**Brushless AC servo motor for feed axes**

**Who and why**
- Builders of machine tools, textile machines and robots need a motor that drives a feed screw or belt directly.
- Our dealers sell it and repair it, so common repairs must suit a dealer's bench.
- Mid-priced: cost matters, but a field failure costs more than a dearer bearing.
- 3,000 a year.

**Performance**
- 10.4 Nm continuous, 31 Nm peak, 3000 rpm.
- Smooth at crawling feed.
- Position kept through power-off, over at least 3,000 turns.
- No holding brake.

**Loads and life**
- 1000 N radial at mid shaft end, plus a 5 kg pinion or pulley: 30,000 hours at 3000 rpm.
- 1000 N push towards the motor while a pinion is fitted.

**Surroundings**
- Air of 0 to 40 °C, oil mist and coolant splash; IP65.
- No fan or coolant supply.

**Room and mass**
- At most 440 mm behind the mounting face and 140 mm above the axis.
- Motors stand side by side at 160 mm centres.
- At most 26 kg.

**Must mate with**
- Machine: spigot 110 j6, 3.5 mm high; four M10 screws on a 165 mm circle. Accessories: four M8 threads on a 130 mm circle.
- Shaft end 24 k6 × 50, plain, M8 centre thread.
- Drive: 300 V link, 18 A continuous, 54 A peak, thermistor input, 8 V feedback supply, sine/cosine and RS-485.
- Cables: power plug 1 3/8-18 UNEF, feedback plug M23 with 12 contacts. The power cable must be able to leave forwards, rearwards or to either side.

**Service**
- Encoder and shaft seal changed without drawing the rotor.

**Design reasoning**

**1. The current limit sizes the magnetic parts**

The drive gives 18 A, so 10.4 Nm needs about 0.58 Nm/A with the motor hot. I choose six poles, 36 slots and 54 turns a phase. With an estimated 2.2 mWb a pole, 4.44 × 150 Hz × 54 × 0.95 × 0.0022 gives 75 V a phase at 3000 rpm, or about 0.7 Nm/A cold. Magnets near 97 °C lose some 15%, which leaves 0.59.

Rare-earth magnets would strengthen the gap field and shorten the 195 mm stack, though the teeth would have to be wider. The brief allows 440 mm and 26 kg, and ferrite fits inside both, so the dearer magnet buys nothing that was asked for. Ferrite's weakness is peak current in a cold motor. At 54 A the winding puts an estimated 150 kA/m across the magnets, and their own field adds about 50. I therefore specify a La-Co grade with at least 415 kA/m.

At the peak and 3000 rpm the phase needs √((75 + 8)² + 64²) = 105 V, taking an estimated 1.26 mH. A 300 V link gives 122 V.

**2. Heat leaves through the housing**

Copper loses 3 × 18² × 0.14 Ω × 1.34 = 182 W when warm. Iron, seal and bearings add an estimated 100 W. At an estimated 0.19 K/W, flanged to a machine in 40 °C air, the housing settles near 95 °C.

The stator needs a long, close metal seat, so the housing is an extrusion in 6063-T6. A cast tube would need a drafted core: 1° over 299.5 mm makes one end 5.2 mm thicker in the wall. The extrusion also gives 24 cooling grooves along its whole length. In each corner a channel 24 mm deep leaves 12.8 mm from the M10 hole's centre to the wall, room for a 20 mm washer.

**3. The stator is held by shrink alone**

The stack is 0.22 mm larger than its 122 mm seat. Aluminium outgrows steel by 122 × 11×10⁻⁶ × 75 K = 0.10 mm at running heat, so it still grips and needs no pin. At 0 °C the wall sees at most about 0.25/122 × 70,000 = 140 MPa on average, taking the stack as rigid. 6063-T6 yields at 170 MPa or more; the fit's tolerances are still to be added. Front register, stator seat and rear register are 123, 122 and 121 mm. The stack enters from the front, stops at the last step, and all three are bored in one chucking. That keeps the 0.6 mm air gap even.

**4. Smooth torque comes from a stepped rotor**

Magnets over straight slots pull into preferred positions every 10°. Skewing the stator would slant its slots and make winding harder. I split the rotor into six hubs; a spring pin sets each ring of magnets 1.67° further round than the last. The magnets are bonded between ribs, under a glass bandage that is trued after curing.

**5. Shaft and bearings**

- **Load:** 1049 N acts 48 mm ahead of the front bearing's centre, with 280.5 mm between bearings. The front one carries 1049 × 328.5/280.5 = 1228 N, plus 37 N of rotor weight.
- **Life:** an ordinary 6206 of 19.5 kN gives (19,500/1265)³/0.18 = 20,300 hours. The high-capacity type of 23.3 kN has the same outside sizes and gives 34,700.
- **Shaft:** in C45. At the root of the 24 mm end the bending stress is 32 × 26,200/(π × 24³) = 19 MPa. Even four times that, for the sharp corner or the circlip groove, is far below the 250 MPa or so that C45 endures in rotating bending.
- **Growth:** the housing outgrows the shaft by about 0.23 mm between the bearings. Two fixed bearings would fight that. The front one is fixed, and the 6205 behind slides against a wave spring.
- **Fitting push:** 1000 N passes through a circlip, the bearing and a retainer with three M4 screws, 333 N each.

**6. The encoder must not turn, but must yield**

A bought optical multiturn encoder counts 4096 turns. A central screw draws its taper into the shaft. A rigid bracket would load it with every run-out and with the shaft's growth. A slotted spring plate 0.3 mm thick holds it in rotation and gives way in the other directions. A small board behind it guards against surges and a reversed supply.

**7. The power outlet**

A socket fixed in the end of the rear cover would face rearwards only. An elbow on a square of four screws can face four ways. The lead bushing lies below the housing's flat, so it never fouls the base. The seam slopes at 45°; with the lid off, crimped contacts go straight into the socket. Each phase lead is 2.5 mm² and makes a loop of slack. The earth lead ends on its own screw in the housing. Feedback has a separate M23 socket on the rear cover, with a plugged harness.

**8. Keeping coolant out**

A lip seal, open side outwards, runs on the 30 mm shaft. O-rings close every bolted outer joint. They are FKM, because the housing passes 100 °C before the 130 °C thermistor trips. Flat joints have sunken O-rings and bare metal faces, so each screwed cover is earthed through its joint.

**Making, at 3,000 a year**

- Housing: extruded, bored, tapped, painted.
- Front flange: gravity die cast in A356, since its sections are thick; turned from both sides.
- Rear shield, encoder cover, elbow, lid: die cast in A380 with draft; seats and joint faces machined.
- Stator sheets: 390 a motor, stamped from coated M400-50A, welded into a stack and ground outside.
- Hubs: sintered, bore ground.
- Shaft: turned, seal track hardened, seats ground.
- Retainer, spring plate, feedback plate: laser cut.
- Bought: bearings, seals, encoder, sockets, magnets, screws.

**Assembly**

1. Wind, lace and impregnate the stator. Heat the housing to 170 °C, slide the stator in and draw the leads up through the bushing.
2. Shrink rings and hubs onto the shaft, bond and band the magnets, magnetise and balance, then press on the rear bearing.
3. Clamp the front bearing in the flange, press both onto the shaft and fit the circlip through the seal's bore.
4. Guide the rotor in with a jig. Fit the flange screws, rear shield and lip seal.
5. Fit earth lug, elbow with its socket, contacts and lid.
6. Fit the encoder and turn it to the poles. Add board, harnesses and cover.

**Check against the brief**

Three changes named below are not yet in the model: it still has the 195 mm stack, an encoder without a jacking thread and the 130 °C thermistor.

- **10.4 Nm continuous:** not met yet. 18 × 0.59 = 10.6 Nm, and drag at 3000 rpm takes about 0.3, which leaves 10.3. There is no margin, and by this sum it falls just short at full speed. Before release the stack, with its magnets, must grow to 205 mm: 10.6 × 205/195 − 0.3 = 10.8 Nm, still to be tested, for 10 mm more length and about 0.8 kg. The sums for heat and peak voltage must then be repeated.
- **31 Nm, 3000 rpm:** to be tested; 54 A at an estimated 0.58 Nm/A gives 31.3 Nm, or 31.0 after drag, which leaves no margin until the stack grows; the voltage suffices.
- **Smoothness:** to be tested.
- **Absolute range:** met, 4096 turns.
- **No brake:** met, none fitted.
- **Bearing life:** fatigue life met by calculation, 34,700 hours; the grease's life near 95 °C is to be tested.
- **Fitting push:** not shown yet; the push alone puts 38 MPa in the retainer's screws, but their preload and the retainer's bending must be added.
- **Room:** met; 400 mm behind the face, 125 mm above the axis, 141.3 mm wide over the rating plate's studs.
- **Mass:** met, about 23 kg.
- **IP65, and 40 °C air without a fan:** to be tested.
- **Machine, shaft, drive and cable interfaces:** met as specified, except the 8 V supply: the encoder needs 7 V, so the drop in the board's diode and the cable must be worked out.
- **Cable direction:** the elbow seats all four ways; how the leads lie in the other three is to be tested. Turned sideways at 160 mm centres, the socket has about 80 mm to the next motor's elbow, so the plug and its cable's bend are to be tested there too.
- **Service:** seal met, it comes out forwards. The encoder comes out rearwards, but nothing is provided to jack its taper loose, so its release is to be tested. A 1:10 taper locks by friction, so before the motor is released the encoder must be bought with a jacking thread in its hollow shaft, perhaps at a higher price. A new encoder must be aligned and given the motor's data. That, and a bearing change with its rotor jig, must be tried on a dealer's bench.
- **Price:** not costed.

**Weak spots still open**

- When the thermistor trips, the encoder may be at 114 °C against its 115 °C rating. A 120 °C thermistor must replace the 130 °C one; it trips with the encoder near 106 °C.
- The drive must brake within 54 A. A dead short of the phases at full speed could weaken cold magnets. Its field at 0 °C must be worked out, and the buyer asked whether the drive ever shorts the phases.
- The bearing seats are bare aluminium. The front ring relies on its clamp and the rear one on an O-ring against creep. If either creeps in a warm endurance test, its seat needs a steel sleeve.

design.py (build123d, millimetres) builds the pieces and their assembly, and ends with product, the parts list, where each made piece names the folder of its shop programs. Its other words: bodies: what moves as one, the first standing still; joins: how the copies of a body hold; joints: a tree, each at 0 in the pose drawn; flexible: thin and springy; cables: drawn only; order: each copy with the way it comes from, and how far; show: about six seconds of the product at work; stands: false if it is held, hung or bolted down; mounted: what a wall, door or bench holds; part_of: the larger machine; carries: the load of its use; yearly: how many are made in a year; spec: the ratings, loads, sizes and flows of such a product; drives: what moves each axis; tools: tool points with their payload. Part 1 of 2:

FILE: design.py
"""Brushless AC servo motor, frame 140: 10.4 Nm, 3000 rpm, multiturn absolute feedback, no brake.

Round pieces have the motor's axis as their z, pointing to the rear, and y up.
Names that end in _AT are distances behind the flange face.
"""

from math import cos, hypot, radians, sin, sqrt, tan

from build123d import *


# Fits and standard parts
SLIP, RIM_SLIP = 0.06, 0.15  # off the diameter of a shield's register, and of the cover's
GRIP = 0.04  # on a socket's insert and contacts, and on a spring pin
SHRINK = 0.05  # on the diameter of the shaft's core seat
# The housing outgrows the stack by 0.1 at rated load and by 0.13 when the thermistor trips. At 170 C it takes the stack with 0.2 of play.
STATOR_SHRINK = 0.22
FLOAT = 0.03  # on the rear bearing's seat: the ring still slides at -20 C. The front seat is J6, and its ring is clamped
K_FIT = 0.01  # on a k6 or m6 diameter
LEAD_IN = 0.5
PITCH = {2: 0.4, 3: 0.5, 4: 0.7, 5: 0.8, 6: 1, 8: 1.25, 16: 1}
CLEAR, CLOSE = {3: 3.4, 4: 4.5, 6: 6.6}, {3: 3.2, 4: 4.3}  # ISO 273 medium and fine
CAP_HEAD = {3: (5.5, 2.5), 4: (7, 3), 5: (8.5, 4), 6: (10, 5)}  # across, key
PAN_HEAD = {3: (5.6, 2.4), 4: (8, 3.1)}  # across, high
WASHER, SERRATED_WASHER, LOCK_WASHER = (12, 6.4, 1.6), (7, 4.3, 0.5), (9, 4.3, 0.5)  # outside, bore, thick
DRILL_POINT = 140
CORD, GLAND_DEPTH, GLAND_WIDTH, GLAND_FROM = 2, 1.6, 2.7, 2.5  # O-rings on the registers and their grooves
RAMP, RAMP_L = 0.9, 2.5  # their lead-ins of 20 degrees, ISO 3601-2
FACE_CORD, FACE_DEPTH, FACE_WIDTH = 1.5, 1.15, 2.2  # O-rings in flat joints, which close metal to metal

# Front flange: IEC 60072 bolt circle 165, spigot 110 j6
FLANGE, FLANGE_T, FLANGE_R, FLANGE_DRAFT = 140, 15, 12, 2
AXIS_Z = FLANGE / 2
SPIGOT_D, SPIGOT_H = 110, 3.5
MOUNT_PCD, MOUNT_D = 165, 11
TAPPED_PCD, TAPPED_M, TAPPED_TAP = 130, 8, 9
TIE_PCD, TIE_ANGLES, TIE_M = 140, (30, 60, 120, 150, 210, 240, 300, 330), 6
TIE_SINK_D, TIE_SINK = 13.5, 8.5
RECESS_D, RECESS_FLOOR_D, RECESS_AT = 101, 98, 7
LEDGE_D, LEDGE_FROM, LEDGE_ARC = 90, -78, 98  # the thicker part of the recess wall
BLIND_PCD, BLIND_D, BLIND_DEPTH, BLIND_ANGLES = 66, 4.2, 4, (90, 210, 330)
NOSE_D, NOSE_ROOT_D = 57, 61
SEAL_D, SEAL_W, SEAL_AT = 52, 7, 3.5
WEB_BORE, HUB_D, HUB_BOSS_D = 46, 74, 11
REGISTER_D, REAR_REGISTER_D, REGISTER_H, REGISTER_BORE = 123, 121, 8, 113  # front and rear shield

# Bearings (bore, inner ring, outer ring's bore, outside, width, ball)
FRONT_BEARING, FRONT_BEARING_AT = (30, 38.7, 53.3, 62, 16, 11.1), 15
REAR_BEARING, REAR_BEARING_AT = (25, 34, 43.4, 52, 15, 7.9), 296
CREEP_DEPTH, CREEP_WIDTH = 1.25, 2  # groove for the O-ring that keeps the rear outer ring from creeping round in its warm seat
RETAINER_AT = FRONT_BEARING_AT + FRONT_BEARING[4]
HUB_AT = RETAINER_AT - 0.15  # the outer ring stands proud of the hub, so the retainer clamps it
RETAINER_D, RETAINER_BORE, RETAINER_T, RETAINER_PCD, RETAINER_ANGLES = 84, 54, 2.5, 74, (30, 150, 270)
CLIP_T, CLIP_GROOVE_D, CLIP_GROOVE_W = 1.5, 28.6, 1.6  # DIN 471 for 30

# Housing
HOUSING, HOUSING_L = 139, 299.5
FLAT, CHANNEL_R = 91, 12
GROOVES, GROOVE_W, GROOVE_DEPTH = (30, 36, 42), 3.2, 4
RAW_BORE, ENTRY_DEPTH = 119, 45
HOUSING_WALL = (HOUSING - REAR_REGISTER_D) / 2
TIE_TAP, LEAD_HOLE_D, LEAD_HOLE_AT, EARTH_AT = 20, 18, 290.5, 272
LEAD_SINK_D, LEAD_SINK = 21.2, 1.6  # the bushing lies below the flat, so the elbow seats facing any of four ways
PLATE_L, PLATE_H, PLATE_T, PLATE_AT, PLATE_UP = 76, 40, 0.5, 69, 4.5
STUD_D, STUD_L, STUD_SPAN = 2, 4, 71

# Stator
STATOR_D, STATOR_BORE, STACK_L, STACK_AT = 122, 80, 195, 66
STATOR_SHEET = 0.5
STATOR_SHEETS = round(STACK_L / STATOR_SHEET)
STACK_MID = STACK_AT + STACK_L / 2
SLOTS, POLES, COIL_SPAN = 36, 6, 5
SLOT_PITCH, POLE_PITCH = 360 / SLOTS, 360 / POLES
SLOT_ANGLES = [(k + 0.5) * SLOT_PITCH for k in range(SLOTS)]
SLOT_MOUTH, SLOT_LIP_R = 2.6, 40.8
SLOT_IN_R, SLOT_OUT_R, SLOT_IN_W, SLOT_OUT_W = 41.2, 55, 4.8, 7.2
WELD_ANGLES, WELD_NOTCH_D, WELD_NOTCH_R = range(30, 360, 60), 4, 62
LINER_T, CUFF, WEDGE_T = 0.25, 3, 0.9
INNER_LAYER, OUTER_LAYER = (42.4, 49.2), (50.2, 57)  # radii of the two layers of end turns
HEAD_L, NOSE_L, NOSE_W, LINK_W = 26, 6, 8.5, 2.4
LINK_FROM, SLEEVE_T = HEAD_L + 0.5, 0.3
TAPE_W, TAPE_T, STITCHES = 1.6, 0.4, SLOTS // 2  # a stitch between each two noses
FRONT_LACING_H, REAR_LACING_H = 21.5, LINK_FROM + LINK_W + SLEEVE_T
START_R, END_R, POST_D, POST_H = 55, 44, 3, 7
PHASE_TURNS = (0, -40, 40)  # U, V, W: 120 electrical degrees apart
HEAD_END_AT = STACK_AT + STACK_L + HEAD_L

# Rotor
MAGNET_BORE, MAGNET_D, MAGNET_ARC, MAGNET_RINGS, ROTOR_D = 64, 77.8, 54, 6, 78.8
GLUE, MAGNET_PLAY = 0.1, 0.3  # under a magnet, and at its ends together
CORE_D, CORE_BORE, CORE_L = MAGNET_BORE - 2 * GLUE, 40, STACK_L / MAGNET_RINGS
MAGNET_L, STAGGER = CORE_L - MAGNET_PLAY, SLOT_PITCH / MAGNET_RINGS
CORE_RIB_W, CORE_RIB_H = 3.1, 1.5
PIN_D, PIN_L, PIN_PROUD, PIN_R, PIN_SLIP = 4, 16, 5, 26, 0.2
CORE_TURN = 180 + STAGGER  # from one hub to the next
RING_D, RING_T = 76, 8

# Shaft: end 24 k6 x 50 to DIN 748; centre hole DIN 332 D M8 without its relief
END_D, END_L, CENTRE_M, CENTRE_TAP, CENTRE_SINK_D = 24, 50, 8, 19, 12.2
FRONT_NECK_D, COLLAR_D, COLLAR_L, REAR_NECK_D, TAIL_D, TAIL_END_AT = 37, 46, 6, 32, 22, 322
TAPER_D, TAPER_L, TAPER, DRAW_M, DRAW_TAP = 9.25, 10, 1 / 10, 5, 23  # the encoder's 1:10 taper
TAIL_SINK_D = 10.6  # 60 degree centre

# Rear shield
SHIELD_AT, SHIELD_T = FLANGE_T + HOUSING_L, 5.5
SHIELD_HUB_D, SHIELD_BORE, RIB_W, RIB_H, BOSS_D, BOSS_H = 61, 36, 3, 6, 9, 10.5
RIM_D, RIM_BORE, RIM_H = 90, 82, 7.5
ARM_R, ARM_POST_D, ARM_POST_H = 35, 7, 4
PILLAR_R, PILLAR_ANGLES, PILLAR_L = 34.5, (90, 235, 305), 50

# Encoder cover and feedback socket
COVER_AT, COVER_L, COVER_D, COVER_DRAFT = SHIELD_AT + SHIELD_T, 80, 94.6, 0.7
COVER_BORE, COVER_END_T = 89, 3
PRY_W, PRY_DEPTH = 10, 1.2  # two notches in the mouth for a screwdriver
COVER_PCD, COVER_ANGLES, COVER_BOSS_W, COVER_BOSS_L = 100, (45, 135, 225, 315), 9, 75
PAD_LEAN, PAD_R, PAD_L, PAD_MID, PAD_REACH = 24, 48.7, 71, 40, 17
PORT_L, PORT_W, PORT_T, PORT_R, PORT_SCREWS, PORT_M = 60, 26, 4, 4.5, (51, 17), 16
WINDOW_L, WINDOW_W, PAD_RIB_W, PAD_RIB_R = 34, 17, 6.5, 37.5  # ribs under the pad keep its screw holes blind
PORT_SEAL = (38.5, 21.5, 10.75)  # length, width and corner radius of the O-ring's middle line
SIGNAL_D, SIGNAL_H, SIGNAL_INSERT_D, SIGNAL_PIN_D = 23, 22, 13, 1  # M23 x 1 coupling

# Encoder, spring plate and board
ARM_AT, ARM_T, ARM_BORE, ARM_EYE_D = COVER_AT + ARM_POST_H, 0.3, 16, 7
LEAF_L, LEAF_W, LEAF_SLIT, LEAF_ROOT = 15, 1, 1.5, 4
ENCODER_D, ENCODER_L, ENCODER_FOOT, ENCODER_SCREW_R, ENCODER_SHAFT_D, ENCODER_SEAT = 58, 41.5, 1.5, 22, 12, 29
ENCODER_PLUG, ENCODER_PLUG_H = (0, -23.5), 1
BOARD_AT, BOARD_D, BOARD_T, BOARD_FLAT, NOTCH_W = COVER_AT + PILLAR_L, 78, 1.6, PAD_RIB_R - 1, 8
NOTCHES = ((90 - PAD_LEAN, 33), (270, -ENCODER_PLUG[1]))  # angle, radius
HEADERS, HEADER_PITCH, HEADER_H = {10: (0, 12), 8: (0, -4)}, 2, 8  # poles: place

# Elbow and lid: x to the rear and z up, from the middle of the base's underside
ELBOW_AT, ELBOW_Z = 282, AXIS_Z + HOUSING / 2
BASE, BASE_T, BASE_R, BASE_SCREWS, SPOT_D, SPOT_Z = 53, 5.6, 5, 43, 7.6, 5
ELBOW_FRONT, ELBOW_REAR, ELBOW_W, ELBOW_FACE_W, FACET, ELBOW_DRAFT = -20, 23.5, 44, 28, 8.5, 1.5
ELBOW_MID, SEAM_Z, SEAM_TILT = (ELBOW_FRONT + ELBOW_REAR) / 2, 33.8, 45
ROOM_L, ROOM_W, ROOM_R, THROAT_D = 37, 32.4, 7, 26
MOUTH_L, MOUTH_W, MOUTH_R, MOUTH_DEPTH = 34, 27.2, 4.5, 4  # the room narrows under the seam, for the lid's O-ring
BASE_SEAL, LID_SEAL, OUTLET_SEAL = (45.5, 45.5, 15), (54, 30.2, 6), (31.5, 31.5, 15.75)  # as PORT_SEAL
NECK_W, NECK_H, NECK_R = 33, 34, 7
OUTLET, OUTLET_R, OUTLET_FROM, OUTLET_TO, OUTLET_Z, OUTLET_SCREWS = 41, 4.5, 26, 33.5, 33.3, 31.8  # flange of shell size 22
LID_L, LID_H, SHELF_H, CREST_W, LID_SCREWS, LID_WALL = 60, 22, 8, 30.8, 37.2, 2.6
LAND_H, LAND_INSET = 0.8, 0.6  # the lid stands on a bare land, which leaves its seam as a dark line
LID_MOUTH_L, LID_MOUTH_W = 50, 26.4
DIMPLE_R, DIMPLE_DEPTH, DIMPLE_H = 8, 0.5, 6
SOCKET_T, SOCKET_SEAT, COUPLING_D, COUPLING_L, INSERT_D = 8, 5.5, 35, 16, 25.6  # 1 3/8-18 UNEF coupling
POWER_PINS = {"U": (-5.5, 5.5), "V": (5.5, -5.5), "W": (-5.5, -5.5), "PE": (5.5, 5.5)}
SMALL_PINS, POWER_PIN_D, SMALL_PIN_D, PIN_TAIL = ((0, 0), (0, 10), (0, -10), (10, 0), (-10, 0)), 3.6, 1.6, 10
BARREL_WALL, BARREL_L, INSERT_TAIL = 0.5, 7, 12  # the crimp barrels lie sunk in the insert

UP = (Align.CENTER, Align.CENTER, Align.MIN)
DOWN = (Align.CENTER, Align.CENTER, Align.MAX)


def polar(r, angle):
    return r * cos(radians(angle)), r * sin(radians(angle))


def circle_of(pcd, angles):
    return [polar(pcd / 2, a) for a in angles]


def corners(w, h):
    return [(i * w / 2, j * h / 2) for i, j in ((1, 1), (-1, 1), (-1, -1), (1, -1))]


def slope(angle):
    return tan(radians(angle))


def face_down(z):
    return Plane(origin=(0, 0, z), x_dir=(1, 0, 0), z_dir=(0, 0, -1)).location


MOUNT_HOLES = circle_of(MOUNT_PCD, COVER_ANGLES)
TAPPED_HOLES = circle_of(TAPPED_PCD, COVER_ANGLES)
TIE_HOLES = circle_of(TIE_PCD, TIE_ANGLES)
BLIND_HOLES = circle_of(BLIND_PCD, BLIND_ANGLES)
RETAINER_HOLES = circle_of(RETAINER_PCD, RETAINER_ANGLES)
COVER_HOLES = circle_of(COVER_PCD, COVER_ANGLES)
PILLAR_HOLES = circle_of(2 * PILLAR_R, PILLAR_ANGLES)
ARM_HOLES = circle_of(2 * ARM_R, (0, 180))
ENCODER_HOLES = circle_of(2 * ENCODER_SCREW_R, (90, 270))
BASE_HOLES = corners(BASE_SCREWS, BASE_SCREWS)
OUTLET_HOLES = corners(OUTLET_SCREWS, OUTLET_SCREWS)
PORT_HOLES = corners(*PORT_SCREWS)
LID_HOLES = [(0, LID_SCREWS / 2), (0, -LID_SCREWS / 2)]
STUD_HOLES = [(STUD_SPAN / 2, 0), (-STUD_SPAN / 2, 0)]
CORE_HOLES = circle_of(2 * PIN_R, (0, CORE_TURN))  # a hub's own pin, and the one of the hub behind it
SIGNAL_PINS = [polar(4.8, 40 * k) for k in range(9)] + [polar(1.8, 120 * k) for k in range(3)]
BASE_TAP, RETAINER_TAP, COVER_TAP, LID_TAP, OUTLET_TAP, PORT_TAP = 8.2, 10.7, 11.2, 8.5, 5.3, 6.8  # thread depths

# Faces that other pieces sit on, each in its own piece's coordinates
HOUSING_TOP = Plane(origin=(0, HOUSING / 2, -FLANGE_T), x_dir=(0, 0, 1), z_dir=(0, 1, 0))
HOUSING_SIDE = Plane(origin=(-HOUSING / 2, PLATE_UP, PLATE_AT - FLANGE_T), x_dir=(0, 0, 1), z_dir=(-1, 0, 0))
PAD_FACE = Plane(origin=(*polar(PAD_R - PAD_MID * slope(COVER_DRAFT), 90 - PAD_LEAN), PAD_MID),
                 x_dir=(*polar(-slope(COVER_DRAFT), 90 - PAD_LEAN), 1), z_dir=(*polar(1, 90 - PAD_LEAN), slope(COVER_DRAFT)))
SEAM = Plane(origin=(ELBOW_MID, 0, SEAM_Z), x_dir=(1, 0, slope(SEAM_TILT)), z_dir=(-slope(SEAM_TILT), 0, 1))
OUTLET_FACE = Plane(origin=(OUTLET_TO, 0, OUTLET_Z), x_dir=(0, 1, 0), z_dir=(1, 0, 0))


def section(points):
    """A half section of (radius, z) points, to revolve about z."""
    with BuildSketch(Plane.XZ) as sketch:
        Polygon(*points, align=None)
    return sketch.sketch


def drill_depth(m, thread):
    return thread + 3 * PITCH[m]


def point_of(d):
    return d / 2 / slope(DRILL_POINT / 2)


def blind_hole(d, depth):
    with BuildPart() as hole:
        revolve(section([(0, 0), (d / 2, 0), (d / 2, -depth), (0, -depth - point_of(d))]), Axis.Z)
    return hole.part


def tapped_hole(m, thread):
    core, depth = round(m - PITCH[m], 1), drill_depth(m, thread)
    with BuildPart() as hole:
        revolve(section([(0, 0), (m / 2, 0), (m / 2, -thread), (core / 2, -thread), (core / 2, -depth),
                         (0, -depth - point_of(core))]), Axis.Z)
    return hole.part


def register(d, root, height, way=1, slip=SLIP):
    """A register with its O-ring groove and lead-in, from its root to its end."""
    r, floor = (d - slip) / 2, d / 2 - GLAND_DEPTH
    steps = [(r, 0), (r, GLAND_FROM), (floor, GLAND_FROM), (floor, GLAND_FROM + GLAND_WIDTH), (r, GLAND_FROM + GLAND_WIDTH),
             (r, height - LEAD_IN), (r - LEAD_IN, height)]
    return [(radius, root + way * z) for radius, z in steps]


def rounded(length, width, radius, grow=0.0):
    """A circle, slot or rounded rectangle, grown all round."""
    with BuildSketch() as sketch:
        if length == 2 * radius:
            Circle(radius + grow)
        elif width == 2 * radius:
            SlotOverall(length + 2 * grow, width + 2 * grow)
        else:
            RectangleRounded(length + 2 * grow, width + 2 * grow, radius + grow)
    return sketch.sketch


def face_groove(seal):
    with BuildPart() as groove:
        with BuildSketch():
            add(rounded(*seal, FACE_WIDTH / 2))
            add(rounded(*seal, -FACE_WIDTH / 2), mode=Mode.SUBTRACT)
        extrude(amount=-FACE_DEPTH)
    return groove.part


def frame_outline(grooved):
    """The cross-shaped section of housing and rear shield."""
    with BuildSketch() as sketch:
        Rectangle(HOUSING, HOUSING)
        with Locations(*corners(HOUSING, HOUSING)):
            RectangleRounded(HOUSING - FLAT, HOUSING - FLAT, CHANNEL_R, mode=Mode.SUBTRACT)
        if grooved:
            with PolarLocations(HOUSING / 2, 4), Locations(*[(0, side * y) for y in GROOVES for side in (1, -1)]):
                Rectangle(2 * GROOVE_DEPTH, GROOVE_W, mode=Mode.SUBTRACT)
        chamfer([v for v in sketch.vertices() if max(abs(v.X), abs(v.Y)) > HOUSING / 2 - 0.01], 0.5)
    return sketch.sketch


# ---------------------------------------------------------------- Frame

def flange_plate(front=0.0, rear=0.0):
    """The square plate; front and rear are machining stock."""
    grow = rear * slope(FLANGE_DRAFT)
    with BuildPart() as plate:
        with BuildSketch(Plane.XY.offset(FLANGE_T + rear)):
            RectangleRounded(FLANGE + 2 * grow, FLANGE + 2 * grow, FLANGE_R + grow)
        extrude(amount=-(FLANGE_T + front + rear), taper=FLANGE_DRAFT)
    return plate.part


def flange_ledge():
    with BuildPart() as ledge:
        rim = RECESS_D / 2
        wall = section([(rim - 0.7, -SPIGOT_H + 1), (rim + 1, -SPIGOT_H + 1), (rim + 1, RECESS_AT + 1), (LEDGE_D / 2, RECESS_AT + 1),
                        (LEDGE_D / 2 + 2.5, RECESS_AT - 2.5)])
        revolve(wall.rotate(Axis.Z, LEDGE_FROM), Axis.Z, LEDGE_ARC)
    return ledge.part


RECESS_WALL = [(NOSE_D / 2, SEAL_AT), (NOSE_ROOT_D / 2, RECESS_AT), (RECESS_FLOOR_D / 2 - 1.5, RECESS_AT),
               (RECESS_FLOOR_D / 2, RECESS_AT - 1.5), (RECESS_D / 2, -SPIGOT_H)]
HUB_WALL = [(REGISTER_BORE / 2, FLANGE_T + REGISTER_H), (REGISTER_BORE / 2 - 0.5, FLANGE_T + 1.5), (REGISTER_BORE / 2 - 2, FLANGE_T),
            (HUB_D / 2 + 2.5, FLANGE_T), (HUB_D / 2 + 0.7, FLANGE_T + 1.8), (HUB_D / 2, HUB_AT)]


def flange_bosses(top=0.0):
    """Bosses on the hub for the retainer's screws."""
    with BuildPart() as bosses:
        with Locations(*[(x, y, FLANGE_T) for x, y in RETAINER_HOLES]):
            Cone(HUB_BOSS_D / 2, HUB_BOSS_D / 2 - 0.6, HUB_AT - FLANGE_T + top, align=UP)
    return bosses.part


def make_front_flange():
    seat = FRONT_BEARING[3] / 2
    with BuildPart() as flange:
        add(flange_plate())
        Hole(SPIGOT_D / 2 - 1)
        # Spigot, recess, seal seat, bearing hub and register
        revolve(section([(SEAL_D / 2 + LEAD_IN, SEAL_AT), *RECESS_WALL, (SPIGOT_D / 2 - LEAD_IN, -SPIGOT_H),
                         (SPIGOT_D / 2, -SPIGOT_H + LEAD_IN), (SPIGOT_D / 2, 0), *register(REGISTER_D, FLANGE_T, REGISTER_H), *HUB_WALL,
                         (seat + LEAD_IN, HUB_AT), (seat, HUB_AT - LEAD_IN), (seat, FRONT_BEARING_AT),
                         (WEB_BORE / 2, FRONT_BEARING_AT), (WEB_BORE / 2, SEAL_AT + SEAL_W), (SEAL_D / 2, SEAL_AT + SEAL_W),
                         (SEAL_D / 2, SEAL_AT + LEAD_IN)]), Axis.Z)
        add(flange_ledge())
        add(flange_bosses())
        with Locations(face_down(0)):
            with Locations(*MOUNT_HOLES):
                Hole(MOUNT_D / 2, FLANGE_T)
            with Locations(*TAPPED_HOLES):
                add(tapped_hole(TAPPED_M, TAPPED_TAP), mode=Mode.SUBTRACT)
            with Locations(*TIE_HOLES):
                CounterBoreHole(CLEAR[TIE_M] / 2, TIE_SINK_D / 2, TIE_SINK, FLANGE_T)
        with Locations(*[Pos(x, y) * face_down(RECESS_AT) for x, y in BLIND_HOLES]):
            add(blind_hole(BLIND_D, BLIND_DEPTH), mode=Mode.SUBTRACT)
        with Locations(*[(x, y, HUB_AT) for x, y in RETAINER_HOLES]):
            add(tapped_hole(4, RETAINER_TAP), mode=Mode.SUBTRACT)
    return flange.part


def housing_bore():
    """(radius, z): front register, stator seat with its shoulder, rear register. They are bored in one chucking"""
    front, seat, rear, shoulder = REGISTER_D / 2, STATOR_D / 2, REAR_REGISTER_D / 2, STACK_AT + STACK_L - FLANGE_T
    return [(front + RAMP, 0), (front, RAMP_L), (front, ENTRY_DEPTH - 2), (seat, ENTRY_DEPTH), (seat, shoulder), (rear, shoulder),
            (rear, HOUSING_L - RAMP_L), (rear + RAMP, HOUSING_L)]


def make_housing():
    with BuildPart() as housing:
        extrude(frame_outline(grooved=True), HOUSING_L)
        revolve(section([(0, 0), *housing_bore(), (0, HOUSING_L)]), Axis.Z, mode=Mode.SUBTRACT)
        with Locations(face_down(0), Pos(0, 0, HOUSING_L)), Locations(*TIE_HOLES):
            add(tapped_hole(TIE_M, TIE_TAP), mode=Mode.SUBTRACT)
        with Locations(HOUSING_TOP):
            with Locations((ELBOW_AT, 0)), Locations(*BASE_HOLES):
                add(tapped_hole(4, BASE_TAP), mode=Mode.SUBTRACT)
            with Locations((LEAD_HOLE_AT, 0)):
                CounterBoreHole(LEAD_HOLE_D / 2, LEAD_SINK_D / 2, LEAD_SINK, 15)
            with Locations((EARTH_AT, 0)):
                Hole(4 / 2, 15)
        with Locations(HOUSING_SIDE), Locations(*STUD_HOLES):
            add(blind_hole(STUD_D, STUD_L + 1), mode=Mode.SUBTRACT)
    return housing.part


SHIELD_HUB_H = SHIELD_AT - REAR_BEARING_AT
SHIELD_SEAT_D, CREEP_Z = REAR_BEARING[3] + FLOAT, REAR_BEARING[4] / 2 - SHIELD_HUB_H


def shield_plate(front=0.0, rear=0.0):
    with BuildPart() as plate:
        with BuildSketch(Plane.XY.offset(-front)):
            add(frame_outline(grooved=False))
        extrude(amount=SHIELD_T + front + rear, taper=1)
    return plate.part


def shield_ribs():
    """Ribs and screw bosses inside the register."""
    span = (REGISTER_BORE - SHIELD_HUB_D) / 2 + 3
    with BuildPart() as ribs:
        with BuildSketch(Plane.XY.offset(1)):
            with PolarLocations((REGISTER_BORE + SHIELD_HUB_D) / 4, 4, 45):
                Rectangle(span, RIB_W)
        extrude(amount=-RIB_H - 1, taper=2)
        with BuildSketch(Plane.XY.offset(1)):
            with Locations(*COVER_HOLES):
                Circle(BOSS_D / 2)
        extrude(amount=-BOSS_H - 1, taper=2)
    return ribs.part


def shield_posts(top=0.0):
    """Posts for the encoder's spring plate."""
    with BuildPart() as posts:
        with Locations(*[(x, y, SHIELD_T - 1) for x, y in ARM_HOLES]):
            Cone(ARM_POST_D / 2 + 0.3, ARM_POST_D / 2, ARM_POST_H + 1 + top, align=UP)
    return posts.part


SHIELD_FRONT_WALL = [(SHIELD_HUB_D / 2, -SHIELD_HUB_H), (SHIELD_HUB_D / 2 + 0.6, -1), (SHIELD_HUB_D / 2 + 1.6, 0),
                     (REGISTER_BORE / 2 - 1.5, 0), (REGISTER_BORE / 2 - 0.5, -1), (REGISTER_BORE / 2, -REGISTER_H)]
SHIELD_REAR_WALL = [(RIM_BORE / 2, SHIELD_T + RIM_H), (RIM_BORE / 2 - 0.5, SHIELD_T + 1), (RIM_BORE / 2 - 1.5, SHIELD_T)]


def make_rear_shield():
    seat = SHIELD_SEAT_D / 2
    with BuildPart() as shield:
        add(shield_plate())
        Hole(SHIELD_BORE / 2 + 1, SHIELD_T)
        # Bearing hub, register for the housing and rim for the cover
        revolve(section([(SHIELD_BORE / 2, 0), (seat, 0), (seat, -SHIELD_HUB_H + LEAD_IN), (seat + LEAD_IN, -SHIELD_HUB_H), *SHIELD_FRONT_WALL,
                         *register(REAR_REGISTER_D, 0, REGISTER_H, -1)[::-1], *register(RIM_D, SHIELD_T, RIM_H, slip=RIM_SLIP), *SHIELD_REAR_WALL,
                         (SHIELD_BORE / 2, SHIELD_T)]), Axis.Z)
        with Locations((0, 0, CREEP_Z)):
            Cylinder(seat + CREEP_DEPTH, CREEP_WIDTH, mode=Mode.SUBTRACT)
        add(shield_ribs())
        add(shield_posts())
        with Locations(*TIE_HOLES):
            Hole(CLEAR[TIE_M] / 2, SHIELD_T)
        with Locations(*ARM_HOLES, *PILLAR_HOLES):
            Hole(3 / 2, SHIELD_T + ARM_POST_H)
        with Locations(*[(x, y, SHIELD_T) for x, y in COVER_HOLES]):
            add(tapped_hole(4, COVER_TAP), mode=Mode.SUBTRACT)
    return shield.part


def cover_outside():
    with BuildPart() as outside:
        Cone(COVER_D / 2, COVER_D / 2 - COVER_L * slope(COVER_DRAFT), COVER_L, align=UP)
        fillet(outside.edges().sort_by(Axis.Z)[-1], 2)
        with BuildSketch():
            with PolarLocations(COVER_PCD / 2 - 3, len(COVER_ANGLES), COVER_ANGLES[0]):
                SlotCenterToCenter(6, COVER_BOSS_W)
        extrude(amount=COVER_BOSS_L, taper=COVER_DRAFT)
        # Pad for the feedback socket; it runs into the boss beside it
        with BuildSketch():
            with Locations(Rot(0, 0, -PAD_LEAN) * Pos(-PORT_W / 2 - 1, PAD_R)):
                Rectangle(PORT_W / 2 + 1 + PAD_REACH, 12, align=(Align.MIN, Align.MAX))
        extrude(amount=PAD_L, taper=COVER_DRAFT)
    return outside.part


def cover_inside():
    depth = COVER_L - COVER_END_T
    with BuildPart() as inside:
        Cone(COVER_BORE / 2, COVER_BORE / 2 - depth * slope(1.1), depth, align=UP)
        fillet(inside.edges().sort_by(Axis.Z)[-1], 1.5)
        with BuildSketch(Plane.XY.offset(depth)):
            with Locations(*[Rot(0, 0, -PAD_LEAN) * Pos(side * PORT_SCREWS[1] / 2, PAD_RIB_R) for side in (1, -1)]):
                RectangleRounded(PAD_RIB_W + 1, 12, 2, align=(Align.CENTER, Align.MIN))
        extrude(amount=RIM_H + 2 - depth, taper=COVER_DRAFT, mode=Mode.SUBTRACT)
    return inside.part


def make_encoder_cover():
    with BuildPart() as cover:
        add(cover_outside())
        add(cover_inside(), mode=Mode.SUBTRACT)
        revolve(section([(0, 0), (RIM_D / 2 + RAMP, 0), (RIM_D / 2, RAMP_L), (RIM_D / 2, RIM_H + 1), (0, RIM_H + 1)]), Axis.Z, mode=Mode.SUBTRACT)
        Box(COVER_PCD, PRY_W, PRY_DEPTH, align=UP, mode=Mode.SUBTRACT)
        with Locations(*COVER_HOLES):
            Hole(CLEAR[4] / 2, COVER_L)
        with BuildSketch(PAD_FACE):
            SlotOverall(WINDOW_L, WINDOW_W)
        extrude(amount=PAD_RIB_R - PAD_R, mode=Mode.SUBTRACT)
        with Locations(PAD_FACE):
            add(face_groove(PORT_SEAL), mode=Mode.SUBTRACT)
            with Locations(*PORT_HOLES):
                add(tapped_hole(3, PORT_TAP), mode=Mode.SUBTRACT)
    return cover.part


def make_feedback_plate():
    with BuildPart() as plate:
        with BuildSketch():
            RectangleRounded(PORT_L, PORT_W, PORT_R)
        extrude(amount=PORT_T)
        Hole(PORT_M / 2)
        with Locations(*PORT_HOLES):
            Hole(CLEAR[3] / 2)
    return plate.part


def make_rating_plate():
    with BuildPart() as plate:
        with BuildSketch():
            RectangleRounded(PLATE_L, PLATE_H, 1)
            with Locations(*STUD_HOLES):
                Circle(STUD_D / 2 + 0.1, mode=Mode.SUBTRACT)
        extrude(amount=PLATE_T)
    return plate.part


def make_bearing_retainer():
    with BuildPart() as retainer:
        with BuildSketch():
            Circle(RETAINER_D / 2)
            Circle(RETAINER_BORE / 2, mode=Mode.SUBTRACT)
            with Locations(*RETAINER_HOLES):
                Circle(CLEAR[4] / 2, mode=Mode.SUBTRACT)
        extrude(amount=RETAINER_T)
    return retainer.part


def make_spring_plate():
    """A stiff cross between two crossed pairs of leaves. Each pair bends one way to run-out, and carries torque along its length."""
    pairs = ((ARM_R, 0), (ENCODER_SCREW_R, 90))
    with BuildPart() as plate:
        with BuildSketch() as outline:
            for r, angle in pairs:
                RectangleRounded(2 * r + LEAF_W, 2 * (LEAF_L + LEAF_ROOT), 2, rotation=angle)
            for r, angle in pairs:
                with PolarLocations(r, 2, angle):
                    with Locations((-(LEAF_W + LEAF_SLIT) / 2, 0)):
                        SlotOverall(2 * LEAF_L, LEAF_SLIT, rotation=90, mode=Mode.SUBTRACT)
                    Circle(ARM_EYE_D / 2 + LEAF_SLIT, mode=Mode.SUBTRACT)
                    Rectangle(LEAF_W, 2 * LEAF_L)
                    Circle(ARM_EYE_D / 2)
            eyes = ARM_HOLES + ENCODER_HOLES
            fillet([v for v in outline.vertices() if any(abs(hypot(v.X - x, v.Y - y) - ARM_EYE_D / 2) < 0.01 for x, y in eyes)], 0.6)
            with Locations(*eyes):
                Circle(CLOSE[3] / 2, mode=Mode.SUBTRACT)
            Circle(ARM_BORE / 2, mode=Mode.SUBTRACT)
        extrude(amount=ARM_T)
    return plate.part


def make_feedback_board():
    with BuildPart() as board:
        with BuildSketch():
            Circle(BOARD_D / 2)
            with Locations(Rot(0, 0, -PAD_LEAN) * Pos(0, BOARD_FLAT)):  # clear of the cover's ribs
                Rectangle(BOARD_D, BOARD_D, align=(Align.CENTER, Align.MIN), mode=Mode.SUBTRACT)
            for angle, r in NOTCHES:
                with Locations(Rot(0, 0, angle) * Pos(r + 10, 0)):
                    SlotCenterToCenter(20, NOTCH_W, mode=Mode.SUBTRACT)
            with Locations(*PILLAR_HOLES):
                Circle(CLOSE[3] / 2, mode=Mode.SUBTRACT)
        extrude(amount=BOARD_T)
    return board.part


# ---------------------------------------------------------------- Power outlet

def drafted_block(x0, x1, z0, z1, width):
    """A block that narrows both ways from the elbow's parting, y = 0."""
    with BuildPart() as block:
        with BuildSketch(Plane.XZ):
            with Locations((x0, z0)):
                Rectangle(x1 - x0, z1 - z0, align=Align.MIN)
        extrude(amount=width / 2, taper=ELBOW_DRAFT, both=True)
    return block.part


def elbow_outside():
    """The elbow before its base, seam and outlet are faced."""
    face, side, crown = ELBOW_FACE_W / 2, ELBOW_W / 2, ELBOW_FACE_W / 2 * slope(ELBOW_DRAFT)
    half = [(ELBOW_FRONT, face), (ELBOW_FRONT + FACET, side), (ELBOW_REAR - FACET, side), (ELBOW_REAR, face)]
    with BuildPart() as base:
        add(drafted_block(-BASE / 2, BASE / 2, -2, BASE_T + 0.4, BASE))
        fillet([e for e in base.edges() if abs(e.center().Y) > BASE / 2 - 0.1 and abs(e.tangent_at().Z) > 0.9], BASE_R)
    with BuildPart() as outlet:
        add(drafted_block(OUTLET_FROM - 0.5, OUTLET_TO + 2, OUTLET_Z - OUTLET / 2 - 0.3, OUTLET_Z + OUTLET / 2 + 0.3, OUTLET))
        fillet([e for e in outlet.edges() if abs(e.center().Y) > OUTLET / 2 - 0.1 and abs(e.tangent_at().X) > 0.9], OUTLET_R)
    with BuildPart() as neck:
        add(drafted_block(ELBOW_REAR - FACET, OUTLET_FROM + 2, OUTLET_Z - NECK_H / 2, OUTLET_Z + NECK_H / 2, NECK_W))
        fillet([e for e in neck.edges() if abs(e.center().Y) > NECK_W / 2 - 0.1 and abs(e.tangent_at().X) > 0.9], NECK_R)
    with BuildPart() as elbow:
        with BuildSketch() as plan:
            Polygon((ELBOW_FRONT - crown, 0), *[(x, -y) for x, y in half], (ELBOW_REAR + crown, 0), *half[::-1], align=None)
            fillet([v for v in plan.vertices() if abs(v.Y) > 1 and v.X < ELBOW_REAR - 1], 1.5)
        extrude(amount=OUTLET_Z + OUTLET / 2 + 2.5)
        add(drafted_block(ELBOW_REAR - 3, OUTLET_FROM + 1, OUTLET_Z - OUTLET / 2 + 1, OUTLET_Z + OUTLET / 2 - 0.5, ELBOW_FACE_W - 1))
        add(neck.part)
        add(base.part)
        add(outlet.part)
    return elbow.part


def elbow_room():
    with BuildPart() as room:
        with BuildSketch():
            with Locations((ELBOW_MID, 0)):
                RectangleRounded(ROOM_L, ROOM_W, ROOM_R)
        extrude(amount=2 * SEAM_Z - 8, taper=1.3)
        split(bisect_by=SEAM.offset(-MOUTH_DEPTH), keep=Keep.BOTTOM)
        with BuildSketch():
            with Locations((ELBOW_MID, 0)):
                RectangleRounded(MOUTH_L, MOUTH_W, MOUTH_R)
        extrude(amount=2 * SEAM_Z - 8, taper=1.3)
    return room.part


def elbow_throat():
    with BuildPart() as throat:
        with BuildSketch(OUTLET_FACE):
            Circle(THROAT_D / 2 + 0.7)
        extrude(amount=ELBOW_REAR - FACET - OUTLET_TO - 1, taper=2)
    return throat.part


def make_elbow():
    with BuildPart() as elbow:
        add(elbow_outside())
        split(bisect_by=Plane.XY, keep=Keep.TOP)
        split(bisect_by=SEAM, keep=Keep.BOTTOM)
        split(bisect_by=OUTLET_FACE, keep=Keep.BOTTOM)
        add(elbow_room(), mode=Mode.SUBTRACT)
        add(elbow_throat(), mode=Mode.SUBTRACT)
        for face, seal in ((face_down(0), BASE_SEAL), (SEAM, LID_SEAL), (OUTLET_FACE, OUTLET_SEAL)):
            with Locations(face):
                add(face_groove(seal), mode=Mode.SUBTRACT)
        with Locations(*[(x, y, SPOT_Z) for x, y in BASE_HOLES]):
            Cylinder(SPOT_D / 2, 2, align=UP, mode=Mode.SUBTRACT)
            Hole(CLEAR[4] / 2, BASE_T)
        with Locations(SEAM), Locations(*LID_HOLES):
            add(tapped_hole(3, LID_TAP), mode=Mode.SUBTRACT)
        with Locations(OUTLET_FACE), Locations(*OUTLET_HOLES):
            add(tapped_hole(3, OUTLET_TAP), mode=Mode.SUBTRACT)
    return elbow.part


LID_FACET = FACET * sqrt(2)


def lid_level(h, width):
    """The lid's outline h above its seam: ends and facets lean in at 45 degrees."""
    end, face = LID_L / 2 - h, ELBOW_FACE_W / 2
    back = (width / 2 - face) * LID_FACET / (ELBOW_W / 2 - face)
    half = [(end, face), (end - back, width / 2), (back - end, width / 2), (-end, face)]
    with BuildSketch(Plane.XY.offset(h)) as level:
        Polygon(*half, *[(x, -y) for x, y in half[::-1]], align=None)
    return level.sketch


def lid_room_level(h, length, width):
    with BuildSketch(Plane.XY.offset(h)) as level:
        RectangleRounded(length, width, 5 - h / 8)
    return level.sketch


def lid_outside(stock=0.0):
    with BuildPart() as crest:
        loft([lid_level(SHELF_H, CREST_W), lid_level(LID_H, CREST_W - 0.8)])
        fillet([e for e in crest.edges() if e.center().Z > SHELF_H + 1], 1.2)
    with BuildPart() as lid:
        loft([lid_level(0, ELBOW_W), lid_level(SHELF_H, ELBOW_W - 0.5)])
        add(crest.part)
        extrude(offset(lid_level(0, ELBOW_W), -LAND_INSET, mode=Mode.PRIVATE), LAND_H + stock, dir=(0, 0, -1))
        lift = (DIMPLE_R - DIMPLE_DEPTH) / sqrt(2)
        with Locations((LID_L / 2 - DIMPLE_H + lift, 0, DIMPLE_H + lift)):
            Sphere(DIMPLE_R, mode=Mode.SUBTRACT)
    return lid.part


def lid_room(stock=0.0):
    narrow = CREST_W - 2 * LID_WALL
    levels = [(h, LID_L - 2 * h - 2 * LID_WALL * sqrt(2), width) for h, width in ((SHELF_H - LID_WALL, narrow), (LID_H - LID_WALL, narrow - 1.2))]
    with BuildPart() as room:
        loft([lid_room_level(*level) for level in ((-LAND_H, LID_MOUTH_L, LID_MOUTH_W), *levels)], ruled=True)
        if stock:
            extrude(room.faces().sort_by(Axis.Z)[0], stock, dir=(0, 0, -1))
    return room.part


def make_elbow_lid():
    with BuildPart() as lid:
        add(lid_outside())
        add(lid_room(), mode=Mode.SUBTRACT)
        with Locations(*LID_HOLES):
            Hole(CLEAR[3] / 2, SHELF_H)
    return lid.part


# ---------------------------------------------------------------- Stator

def slot_width(r):
    return SLOT_IN_W + (SLOT_OUT_W - SLOT_IN_W) * (r - SLOT_IN_R) / (SLOT_OUT_R - SLOT_IN_R)


def slot_band(r0, r1, inset=0.0):
    """The part of a slot between two radii, along x."""
    w0, w1 = slot_width(r0) / 2 - inset, slot_width(r1) / 2 - inset
    return [(r0, -w0), (r1, -w1), (r1, w1), (r0, w0)]


def slot_outline():
    side = [(STATOR_BORE / 2 - 1, SLOT_MOUTH / 2), (SLOT_LIP_R, SLOT_MOUTH / 2), (SLOT_IN_R, SLOT_IN_W / 2), (SLOT_OUT_R, SLOT_OUT_W / 2)]
    return [(x, -y) for x, y in side] + side[::-1]


def make_stator_sheet():
    with BuildPart() as sheet:
        with BuildSketch():
            Circle((STATOR_D + STATOR_SHRINK) / 2)
            Circle(STATOR_BORE / 2, mode=Mode.SUBTRACT)
            with PolarLocations(0, SLOTS, SLOT_ANGLES[0]):
                Polygon(*slot_outline(), align=None, mode=Mode.SUBTRACT)
            with Locations(*circle_of(2 * WELD_NOTCH_R, WELD_ANGLES)):
                Circle(WELD_NOTCH_D / 2, mode=Mode.SUBTRACT)
        extrude(amount=STATOR_SHEET)
    return sheet.part


def make_slot_liner():
    with BuildPart() as liner:
        with BuildSketch():
            Polygon(*slot_band(SLOT_IN_R + WEDGE_T, SLOT_OUT_R), align=None)
            Polygon(*slot_band(SLOT_IN_R, SLOT_OUT_R - LINER_T, LINER_T), align=None, mode=Mode.SUBTRACT)
        extrude(amount=STACK_L / 2 + CUFF, both=True)
    return liner.part


def make_slot_wedge():
    with BuildPart() as wedge:
        with BuildSketch():
            Polygon(*slot_band(SLOT_IN_R, SLOT_IN_R + WEDGE_T), align=None)
        extrude(amount=STACK_L / 2 + CUFF, both=True)
    return wedge.part


def bundle(z, angle, r0, r1, w0, w1):
    """A section through a coil side: from radius r0 to r1, w0 to w1 wide."""
    with BuildSketch(Plane.XY.offset(z)) as sketch:
        Polygon((r0, -w0 / 2), (r1, -w1 / 2), (r1, w1 / 2), (r0, w0 / 2), align=None)
    return sketch.sketch.rotate(Axis.Z, angle)


def coil():
    """Two coil sides; in the heads one leans over to the nose in the outer layer, the other in the inner."""
    half_span, end = COIL_SPAN * SLOT_PITCH / 2, STACK_L / 2
    r0, r1 = INNER_LAYER[0], SLOT_OUT_R - LINER_T
    in_slot = (r0, r1, slot_width(r0) - 2 * LINER_T, slot_width(r1) - 2 * LINER_T)
    climb = ((8.5, 0.5, 7), (13, 8, 12), (18, 17, 12), (HEAD_L - 3, half_span - 0.5, 7))  # height, lean, width
    with BuildPart() as turns:
        for way, layer in ((1, OUTER_LAYER), (-1, INNER_LAYER)):
            rows = [(CUFF + 1, -way * half_span, *in_slot)] + [(h, way * (lean - half_span), *layer, w, w) for h, lean, w in climb]
            loft([bundle(-end - h, *row) for h, *row in rows[::-1]] + [bundle(end + h, *row) for h, *row in rows], ruled=True, clean=False)
        with BuildSketch(Plane.XZ):
            with Locations(*[((INNER_LAYER[0] + OUTER_LAYER[1]) / 2, way * (end + HEAD_L - NOSE_L / 2)) for way in (1, -1)]):
                Rectangle(OUTER_LAYER[1] - INNER_LAYER[0] + 0.4, NOSE_L)
        extrude(amount=NOSE_W / 2, both=True, clean=False)
    return turns.part


COIL_ANGLES = [90 + k * POLE_PITCH for k in range(POLES)]


def link_arc(angle):
    """From the coil at that angle to the next of its phase."""
    return Edge.make_three_point_arc(polar(END_R, angle), polar((START_R + END_R) / 2, angle + POLE_PITCH / 2), polar(START_R, angle + POLE_PITCH))


def make_phase_winding():
    top, start, end = STACK_L / 2 + HEAD_L, polar(START_R, COIL_ANGLES[0]), polar(END_R, COIL_ANGLES[-1])
    with BuildPart() as phase:
        # Links from coil to coil, and a post at each of the phase's two ends
        with BuildSketch(Plane.XY.offset(STACK_L / 2 + LINK_FROM)):
            for a in COIL_ANGLES[:-1]:
                SlotArc(link_arc(a), LINK_W)
        extrude(amount=LINK_W)
        with Locations(*[(*polar(END_R, a), top) for a in COIL_ANGLES[:-1]], *[(*polar(START_R, a), top) for a in COIL_ANGLES[1:]]):
            Cylinder(POST_D / 2, LINK_W + 1, align=UP)
        with Locations((*start, top), (*end, top)):
            Cylinder(POST_D / 2, POST_H, align=UP)
        with PolarLocations(0, POLES, COIL_ANGLES[0]):
            add(coil(), clean=False)
    return phase.part


def make_link_sleeve():
    path = link_arc(0).trim(0.04, 0.96)
    with BuildPart() as sleeve:
        with BuildSketch(Plane(origin=path @ 0, x_dir=(0, 0, 1), z_dir=path % 0)):
            Rectangle(LINK_W + 2 * SLEEVE_T, LINK_W + 2 * SLEEVE_T)
            Rectangle(LINK_W, LINK_W, mode=Mode.SUBTRACT)
        sweep(path=path)
    return sleeve.part


def lacing(top):
    """Tape that runs round a winding head and takes a turn round it at every stitch, passing between two coil sides clear of the liners' cuffs."""
    inner, outer, foot = INNER_LAYER[0] - 0.1, OUTER_LAYER[1] + 0.3, CUFF + 1
    with BuildPart() as stitch:
        with BuildSketch(Plane.XZ):
            with Locations(((inner + outer) / 2, (foot + top) / 2)):
                RectangleRounded(outer - inner + 2 * TAPE_T, top - foot + 2 * TAPE_T, 0.8 + TAPE_T)
                RectangleRounded(outer - inner, top - foot, 0.8, mode=Mode.SUBTRACT)
        extrude(amount=TAPE_W / 2, both=True)
    with BuildPart() as tape:
        with Locations((0, 0, HEAD_L / 2)):
            add(ring(2 * (outer + TAPE_T) + 0.1, 2 * outer + 0.1, TAPE_W))
        with PolarLocations(0, STITCHES):
            add(stitch.part)
    return tape.part


def make_resin():
    """What fills the slots' mouths and runs together at the stack's ends."""
    inner = STATOR_BORE / 2 + 0.2
    with BuildPart() as resin:
        with BuildSketch():
            with PolarLocations(inner, SLOTS, SLOT_ANGLES[0]):
                Rectangle(SLOT_IN_R - inner, SLOT_MOUTH, align=(Align.MIN, Align.CENTER))
        extrude(amount=STACK_L)
        with Locations((0, 0, -1), (0, 0, STACK_L)):
            add(ring(2 * SLOT_IN_R, 2 * inner - 0.2, 1))
    return resin.part

def make_star_bridge():
    with BuildPart() as bridge:
        with BuildSketch():
            SlotArc(Edge.make_three_point_arc(*[polar(END_R, COIL_ANGLES[-1] + turn) for turn in (PHASE_TURNS[1], 0, PHASE_TURNS[2])]), POST_D + 1)
        extrude(amount=1.5)
    return bridge.part


def ring(outside, bore, length):
    with BuildPart() as tube:
        Cylinder(outside / 2, length, align=UP)
        Hole(bore / 2)
    return tube.part


SEPARATOR_FROM, SEPARATOR_W = 9, 10.5


def make_phase_separator():
    return ring(2 * OUTER_LAYER[0] - 0.4, 2 * OUTER_LAYER[0] - 1.1, SEPARATOR_W)


THERMISTOR_D, THERMISTOR_L = 3, 8


def make_thermistor():
    with BuildPart() as bead:
        Box(THERMISTOR_D, THERMISTOR_D, THERMISTOR_L, align=UP)
        fillet(bead.edges().filter_by(Axis.Z), 0.8)
    return bead.part


# ---------------------------------------------------------------- Rotor

def shaft_outline():
    """(radius, z) from the drive end to the tail."""
    end, front, core, rear = (END_D + K_FIT) / 2, (FRONT_BEARING[0] + K_FIT) / 2, (CORE_BORE + SHRINK) / 2, (REAR_BEARING[0] + K_FIT) / 2
    core_from, collar_at, rear_end = STACK_AT - RING_T - 2, STACK_AT + STACK_L + RING_T, REAR_BEARING_AT + REAR_BEARING[4]
    return [(end - 1, -END_L), (end, -END_L + 1), (end, 0), (front - 0.6, 0), (front, 1.6), (front, RETAINER_AT),
            (FRONT_NECK_D / 2, RETAINER_AT), (FRONT_NECK_D / 2, core_from - 4), (core, core_from), (core, collar_at),
            (COLLAR_D / 2, collar_at), (COLLAR_D / 2, collar_at + COLLAR_L), (REAR_NECK_D / 2, collar_at + COLLAR_L),
            (REAR_NECK_D / 2, REAR_BEARING_AT), (rear, REAR_BEARING_AT), (rear, rear_end), (TAIL_D / 2, rear_end + 3),
            (TAIL_D / 2, TAIL_END_AT - LEAD_IN), (TAIL_D / 2 - LEAD_IN, TAIL_END_AT)]


def make_shaft():
    deep = TAPER_L + 1
    with BuildPart() as shaft:
        revolve(section([(0, -END_L), *shaft_outline(), (0, TAIL_END_AT)]), Axis.Z)
        with Locations((0, 0, FRONT_BEARING_AT)):
            add(ring(FRONT_NECK_D, CLIP_GROOVE_D, CLIP_GROOVE_W), rotation=(180, 0, 0), mode=Mode.SUBTRACT)
        with Locations(face_down(-END_L)):
            add(tapped_hole(CENTRE_M, CENTRE_TAP), mode=Mode.SUBTRACT)
            Cone(0, CENTRE_SINK_D / 2, CENTRE_SINK_D / 2 / slope(30), align=DOWN, mode=Mode.SUBTRACT)
        with Locations((0, 0, TAIL_END_AT)):
            add(tapped_hole(DRAW_M, DRAW_TAP), mode=Mode.SUBTRACT)
            Cone((TAPER_D - deep * TAPER) / 2, TAPER_D / 2, deep, align=DOWN, mode=Mode.SUBTRACT)
            Cone(0, TAIL_SINK_D / 2, TAIL_SINK_D / 2 / slope(30), align=DOWN, mode=Mode.SUBTRACT)
    return shaft.part


def core_outline():
    with BuildSketch() as outline:
        Circle(CORE_D / 2)
        with PolarLocations(CORE_D / 2, POLES, POLE_PITCH / 2):
            RectangleRounded(2 * CORE_RIB_H, CORE_RIB_W, 0.5)
    return outline.sketch


def make_rotor_hub():
    """Carries one ring of magnets between its ribs; the staggered ribs of the next hubs stop them lengthwise."""
    bore, land = CORE_BORE / 2, 0.2
    with BuildPart() as hub:
        extrude(core_outline(), CORE_L)
        mouth = [(0, 0), (bore + land + LEAD_IN, 0), (bore + land, LEAD_IN), (bore, LEAD_IN)]
        revolve(section(mouth + [(r, CORE_L - z) for r, z in mouth[::-1]]), Axis.Z, mode=Mode.SUBTRACT)
        for place, d in zip(CORE_HOLES, (PIN_D, PIN_D + PIN_SLIP)):
            with Locations(place):
                Hole(d / 2)
    return hub.part


def make_hub_pin():
    with BuildPart() as pin:
        Cylinder((PIN_D + GRIP) / 2, PIN_L, align=UP)
        chamfer(pin.edges().filter_by(GeomType.CIRCLE), 0.3)
        Hole(PIN_D / 2 - 0.8)
        Box(PIN_D, 0.5, PIN_L, align=(Align.MIN, Align.CENTER, Align.MIN), mode=Mode.SUBTRACT)
    return pin.part


def make_balance_ring():
    with BuildPart() as disc:
        add(ring(RING_D, CORE_BORE, RING_T))
        chamfer(disc.edges().filter_by(GeomType.CIRCLE), LEAD_IN)
    return disc.part


def make_magnet():
    with BuildPart() as magnet:
        revolve(section([(MAGNET_BORE / 2, 0), (MAGNET_D / 2, 0), (MAGNET_D / 2, MAGNET_L), (MAGNET_BORE / 2, MAGNET_L)]), Axis.Z, MAGNET_ARC)
    return magnet.part


def make_bandage():
    return ring(ROTOR_D, MAGNET_D, STACK_L)


# ---------------------------------------------------------------- Standard parts and bought units

def inner_ring(bore, inner, outer_bore, outside, width, ball):
    with BuildPart() as race:
        add(ring(inner, bore, width))
        chamfer(race.edges().filter_by(GeomType.CIRCLE).group_by(SortBy.RADIUS)[0], 0.6)
        with Locations((0, 0, width / 2)):
            Torus((bore + outside) / 4, ball / 2 + 0.02, mode=Mode.SUBTRACT)
    return race.part


def outer_ring(bore, inner, outer_bore, outside, width, ball):
    with BuildPart() as race:
        add(ring(outside, outer_bore, width))
        chamfer(race.edges().filter_by(GeomType.CIRCLE).group_by(SortBy.RADIUS)[-1], 0.6)
        with Locations((0, 0, 0.6), (0, 0, width - 1.1)):
            add(ring(outer_bore, inner + 0.6, 0.5))
        with Locations((0, 0, width / 2)):
            Torus((bore + outside) / 4, ball / 2)
    return race.part


def make_circlip():
    with BuildPart() as clip:
        with BuildSketch():
            with Locations((0, -0.6)):
                Circle(CLIP_GROOVE_D / 2 + 2.9)
            with Locations((0, CLIP_GROOVE_D / 2 + 1.5)):
                RectangleRounded(11, 6.4, 2)
            Circle(CLIP_GROOVE_D / 2, mode=Mode.SUBTRACT)
            Rectangle(2, CLIP_GROOVE_D, align=(Align.CENTER, Align.MIN), mode=Mode.SUBTRACT)
            with Locations(*[(x, CLIP_GROOVE_D / 2 + 2.2) for x in (3.2, -3.2)]):
                Circle(1, mode=Mode.SUBTRACT)
        extrude(amount=CLIP_T)
    return clip.part


WAVE_GAP, WAVE_PRELOAD = SHIELD_HUB_H - REAR_BEARING[4], 0.3  # fitted it is squeezed by 1.2


def make_wave_spring():
    strip, waves, steps = 0.5, 4, 48
    rise = WAVE_GAP + WAVE_PRELOAD - strip
    with BuildPart() as spring:
        cuts = []
        for k in range(steps + 1):
            z = rise * (1 - cos(radians(360 * waves * k / steps))) / 2
            cuts.append(section([(21.5, z), (25.5, z), (25.5, z + strip), (21.5, z + strip)]).rotate(Axis.Z, 360 * k / steps))
        loft(cuts[:steps // 2 + 1], ruled=True)
        loft(cuts[steps // 2:], ruled=True)
    return spring.part


GARTER_R, GARTER_Z = 17.7, 2.6


def make_shaft_seal():
    lip, case = FRONT_BEARING[0] / 2, SEAL_D / 2
    with BuildPart() as seal:
        revolve(section([(case - 0.5, 0), (case, 0.5), (case, SEAL_W - 0.5), (case - 0.5, SEAL_W), (lip + 0.8, SEAL_W), (lip + 0.8, 4.2),
                         (lip - 0.2, 2.4), (lip + 0.9, 0.8), (GARTER_R, 0.8), (GARTER_R, 5), (case - 2.2, 5), (case - 1.8, 0)]), Axis.Z)
        with PolarLocations(case - 2.8, 8, 10), Locations((0, 0, 2)):
            Box(2.6, 2.4, 3.5, align=UP)
        with Locations((0, 0, GARTER_Z)):
            Torus(GARTER_R, 0.9, mode=Mode.SUBTRACT)
    return seal.part


def o_ring(bore, cord=CORD):
    with BuildPart() as torus:
        Torus((bore + cord) / 2, cord / 2)
    return torus.part


def face_ring(seal):
    """An O-ring as it lies in its groove, under the face at z = 0."""
    path = Pos(0, 0, -FACE_DEPTH / 2) * rounded(*seal).face().outer_wire()
    with BuildPart() as cord:
        with BuildSketch(Plane(origin=path @ 0, z_dir=path % 0)):
            Circle(FACE_CORD / 2)
        sweep(path=path)
    return cord.part


def shank(m, length):
    return [(0, -length), (0.38 * m, -length), (m / 2, 0.12 * m - length), (m / 2, 0)]


def cap_screw(m, length):
    across, key = CAP_HEAD[m]
    with BuildPart() as screw:
        revolve(section([*shank(m, length), (across / 2, 0), (across / 2, 0.9 * m), (across / 2 - 0.1 * m, m), (0, m)]), Axis.Z)
        with BuildSketch(Plane.XY.offset(m)):
            RegularPolygon(key / 2, 6, major_radius=False)
        extrude(amount=-0.55 * m, mode=Mode.SUBTRACT)
    return screw.part


def pan_screw(m, length):
    across, high = PAN_HEAD[m]
    with BuildPart() as screw:
        revolve(section([*shank(m, length), (across / 2, 0), (across / 2, high), (0, high)]), Axis.Z)
        fillet(screw.edges().sort_by(Axis.Z)[-1], high / 2)
        with BuildSketch(Plane.XY.offset(high)):
            Rectangle(m, m / 4)
            Rectangle(m / 4, m)
        extrude(amount=-0.6 * high, mode=Mode.SUBTRACT)
    return screw.part


def make_drive_stud():
    with BuildPart() as stud:
        revolve(section([*shank(STUD_D, STUD_L), (1.8, 0), (1.8, 1.3), (0, 1.3)]), Axis.Z)
        fillet(stud.edges().sort_by(Axis.Z)[-1], 1.1)
    return stud.part


def make_pillar():
    with BuildPart() as pillar:
        with BuildSketch():
            RegularPolygon(5.5 / 2, 6, major_radius=False)
        extrude(amount=PILLAR_L)
        revolve(section([*shank(3, 5), (0, 0)]), Axis.Z)
        with Locations((0, 0, PILLAR_L)):
            Hole(3 / 2, 8)
    return pillar.part


def make_encoder_body():
    r = ENCODER_D / 2
    with BuildPart() as body:
        revolve(section([(ENCODER_SHAFT_D / 2 + 0.05, ENCODER_FOOT), (r, ENCODER_FOOT), (r, 13), (r - 1, 14), (r - 1, ENCODER_L - 1),
                         (r - 2, ENCODER_L), (ENCODER_SHAFT_D / 2 + 0.05, ENCODER_L)]), Axis.Z)
        with Locations(*ENCODER_HOLES):
            Cylinder(3.5, ENCODER_FOOT, align=UP)
            Hole(3 / 2, 8)
        with Locations((*ENCODER_PLUG, ENCODER_L)):
            Box(12, 5, ENCODER_PLUG_H, align=UP)
    return body.part


def make_encoder_shaft():
    r, end = ENCODER_SHAFT_D / 2, ENCODER_L + ARM_AT - TAIL_END_AT
    with BuildPart() as shaft:
        revolve(section([(2.6, -TAPER_L), ((TAPER_D - TAPER_L * TAPER) / 2, -TAPER_L), (TAPER_D / 2, 0), (TAPER_D / 2, 2), (r, 2), (r, end),
                         (4.6, end), (4.6, ENCODER_SEAT), (2.6, ENCODER_SEAT)]), Axis.Z)
    return shaft.part


def header(poles):
    """A shrouded, keyed header of two rows at 2 mm pitch with its plug in place."""
    length = poles // 2 * HEADER_PITCH
    with BuildPart() as block:
        Box(length + 3, 6.5, HEADER_H - 2, align=UP)
        Box(length + 0.5, 2 * HEADER_PITCH, HEADER_H, align=UP)
        with Locations((0, HEADER_PITCH, 2)):
            Box(3, 1.5, HEADER_H - 2, align=UP)
    return block.part


def make_socket_flange():
    with BuildPart() as flange:
        with BuildSketch():
            RectangleRounded(OUTLET, OUTLET, OUTLET_R)
        extrude(amount=SOCKET_T)
        chamfer(flange.edges().filter_by(Plane.XY), 0.8)
        with BuildSketch(Plane.XY.offset(SOCKET_SEAT)):
            with Locations(*corners(OUTLET_SCREWS + 6, OUTLET_SCREWS + 6)):
                RectangleRounded(12.4, 12.4, 3.2)
        extrude(amount=SOCKET_T, mode=Mode.SUBTRACT)
        Hole(INSERT_D / 2)
        with Locations(*OUTLET_HOLES):
            Hole(CLEAR[3] / 2)
    return flange.part


def make_socket_shell():
    r = COUPLING_D / 2
    with BuildPart() as shell:
        revolve(section([(INSERT_D / 2, 0), (r - 1.2, 0), (r - 1.2, 2), (r, 3), (r, COUPLING_L - 1), (r - 1, COUPLING_L), (r - 2.5, COUPLING_L),
                         (r - 2.5, 2), (INSERT_D / 2, 2)]), Axis.Z)
        with Locations((0, 2.5 - r, 2)):
            Box(2.5, 3, COUPLING_L - 4, align=UP)  # key
    return shell.part
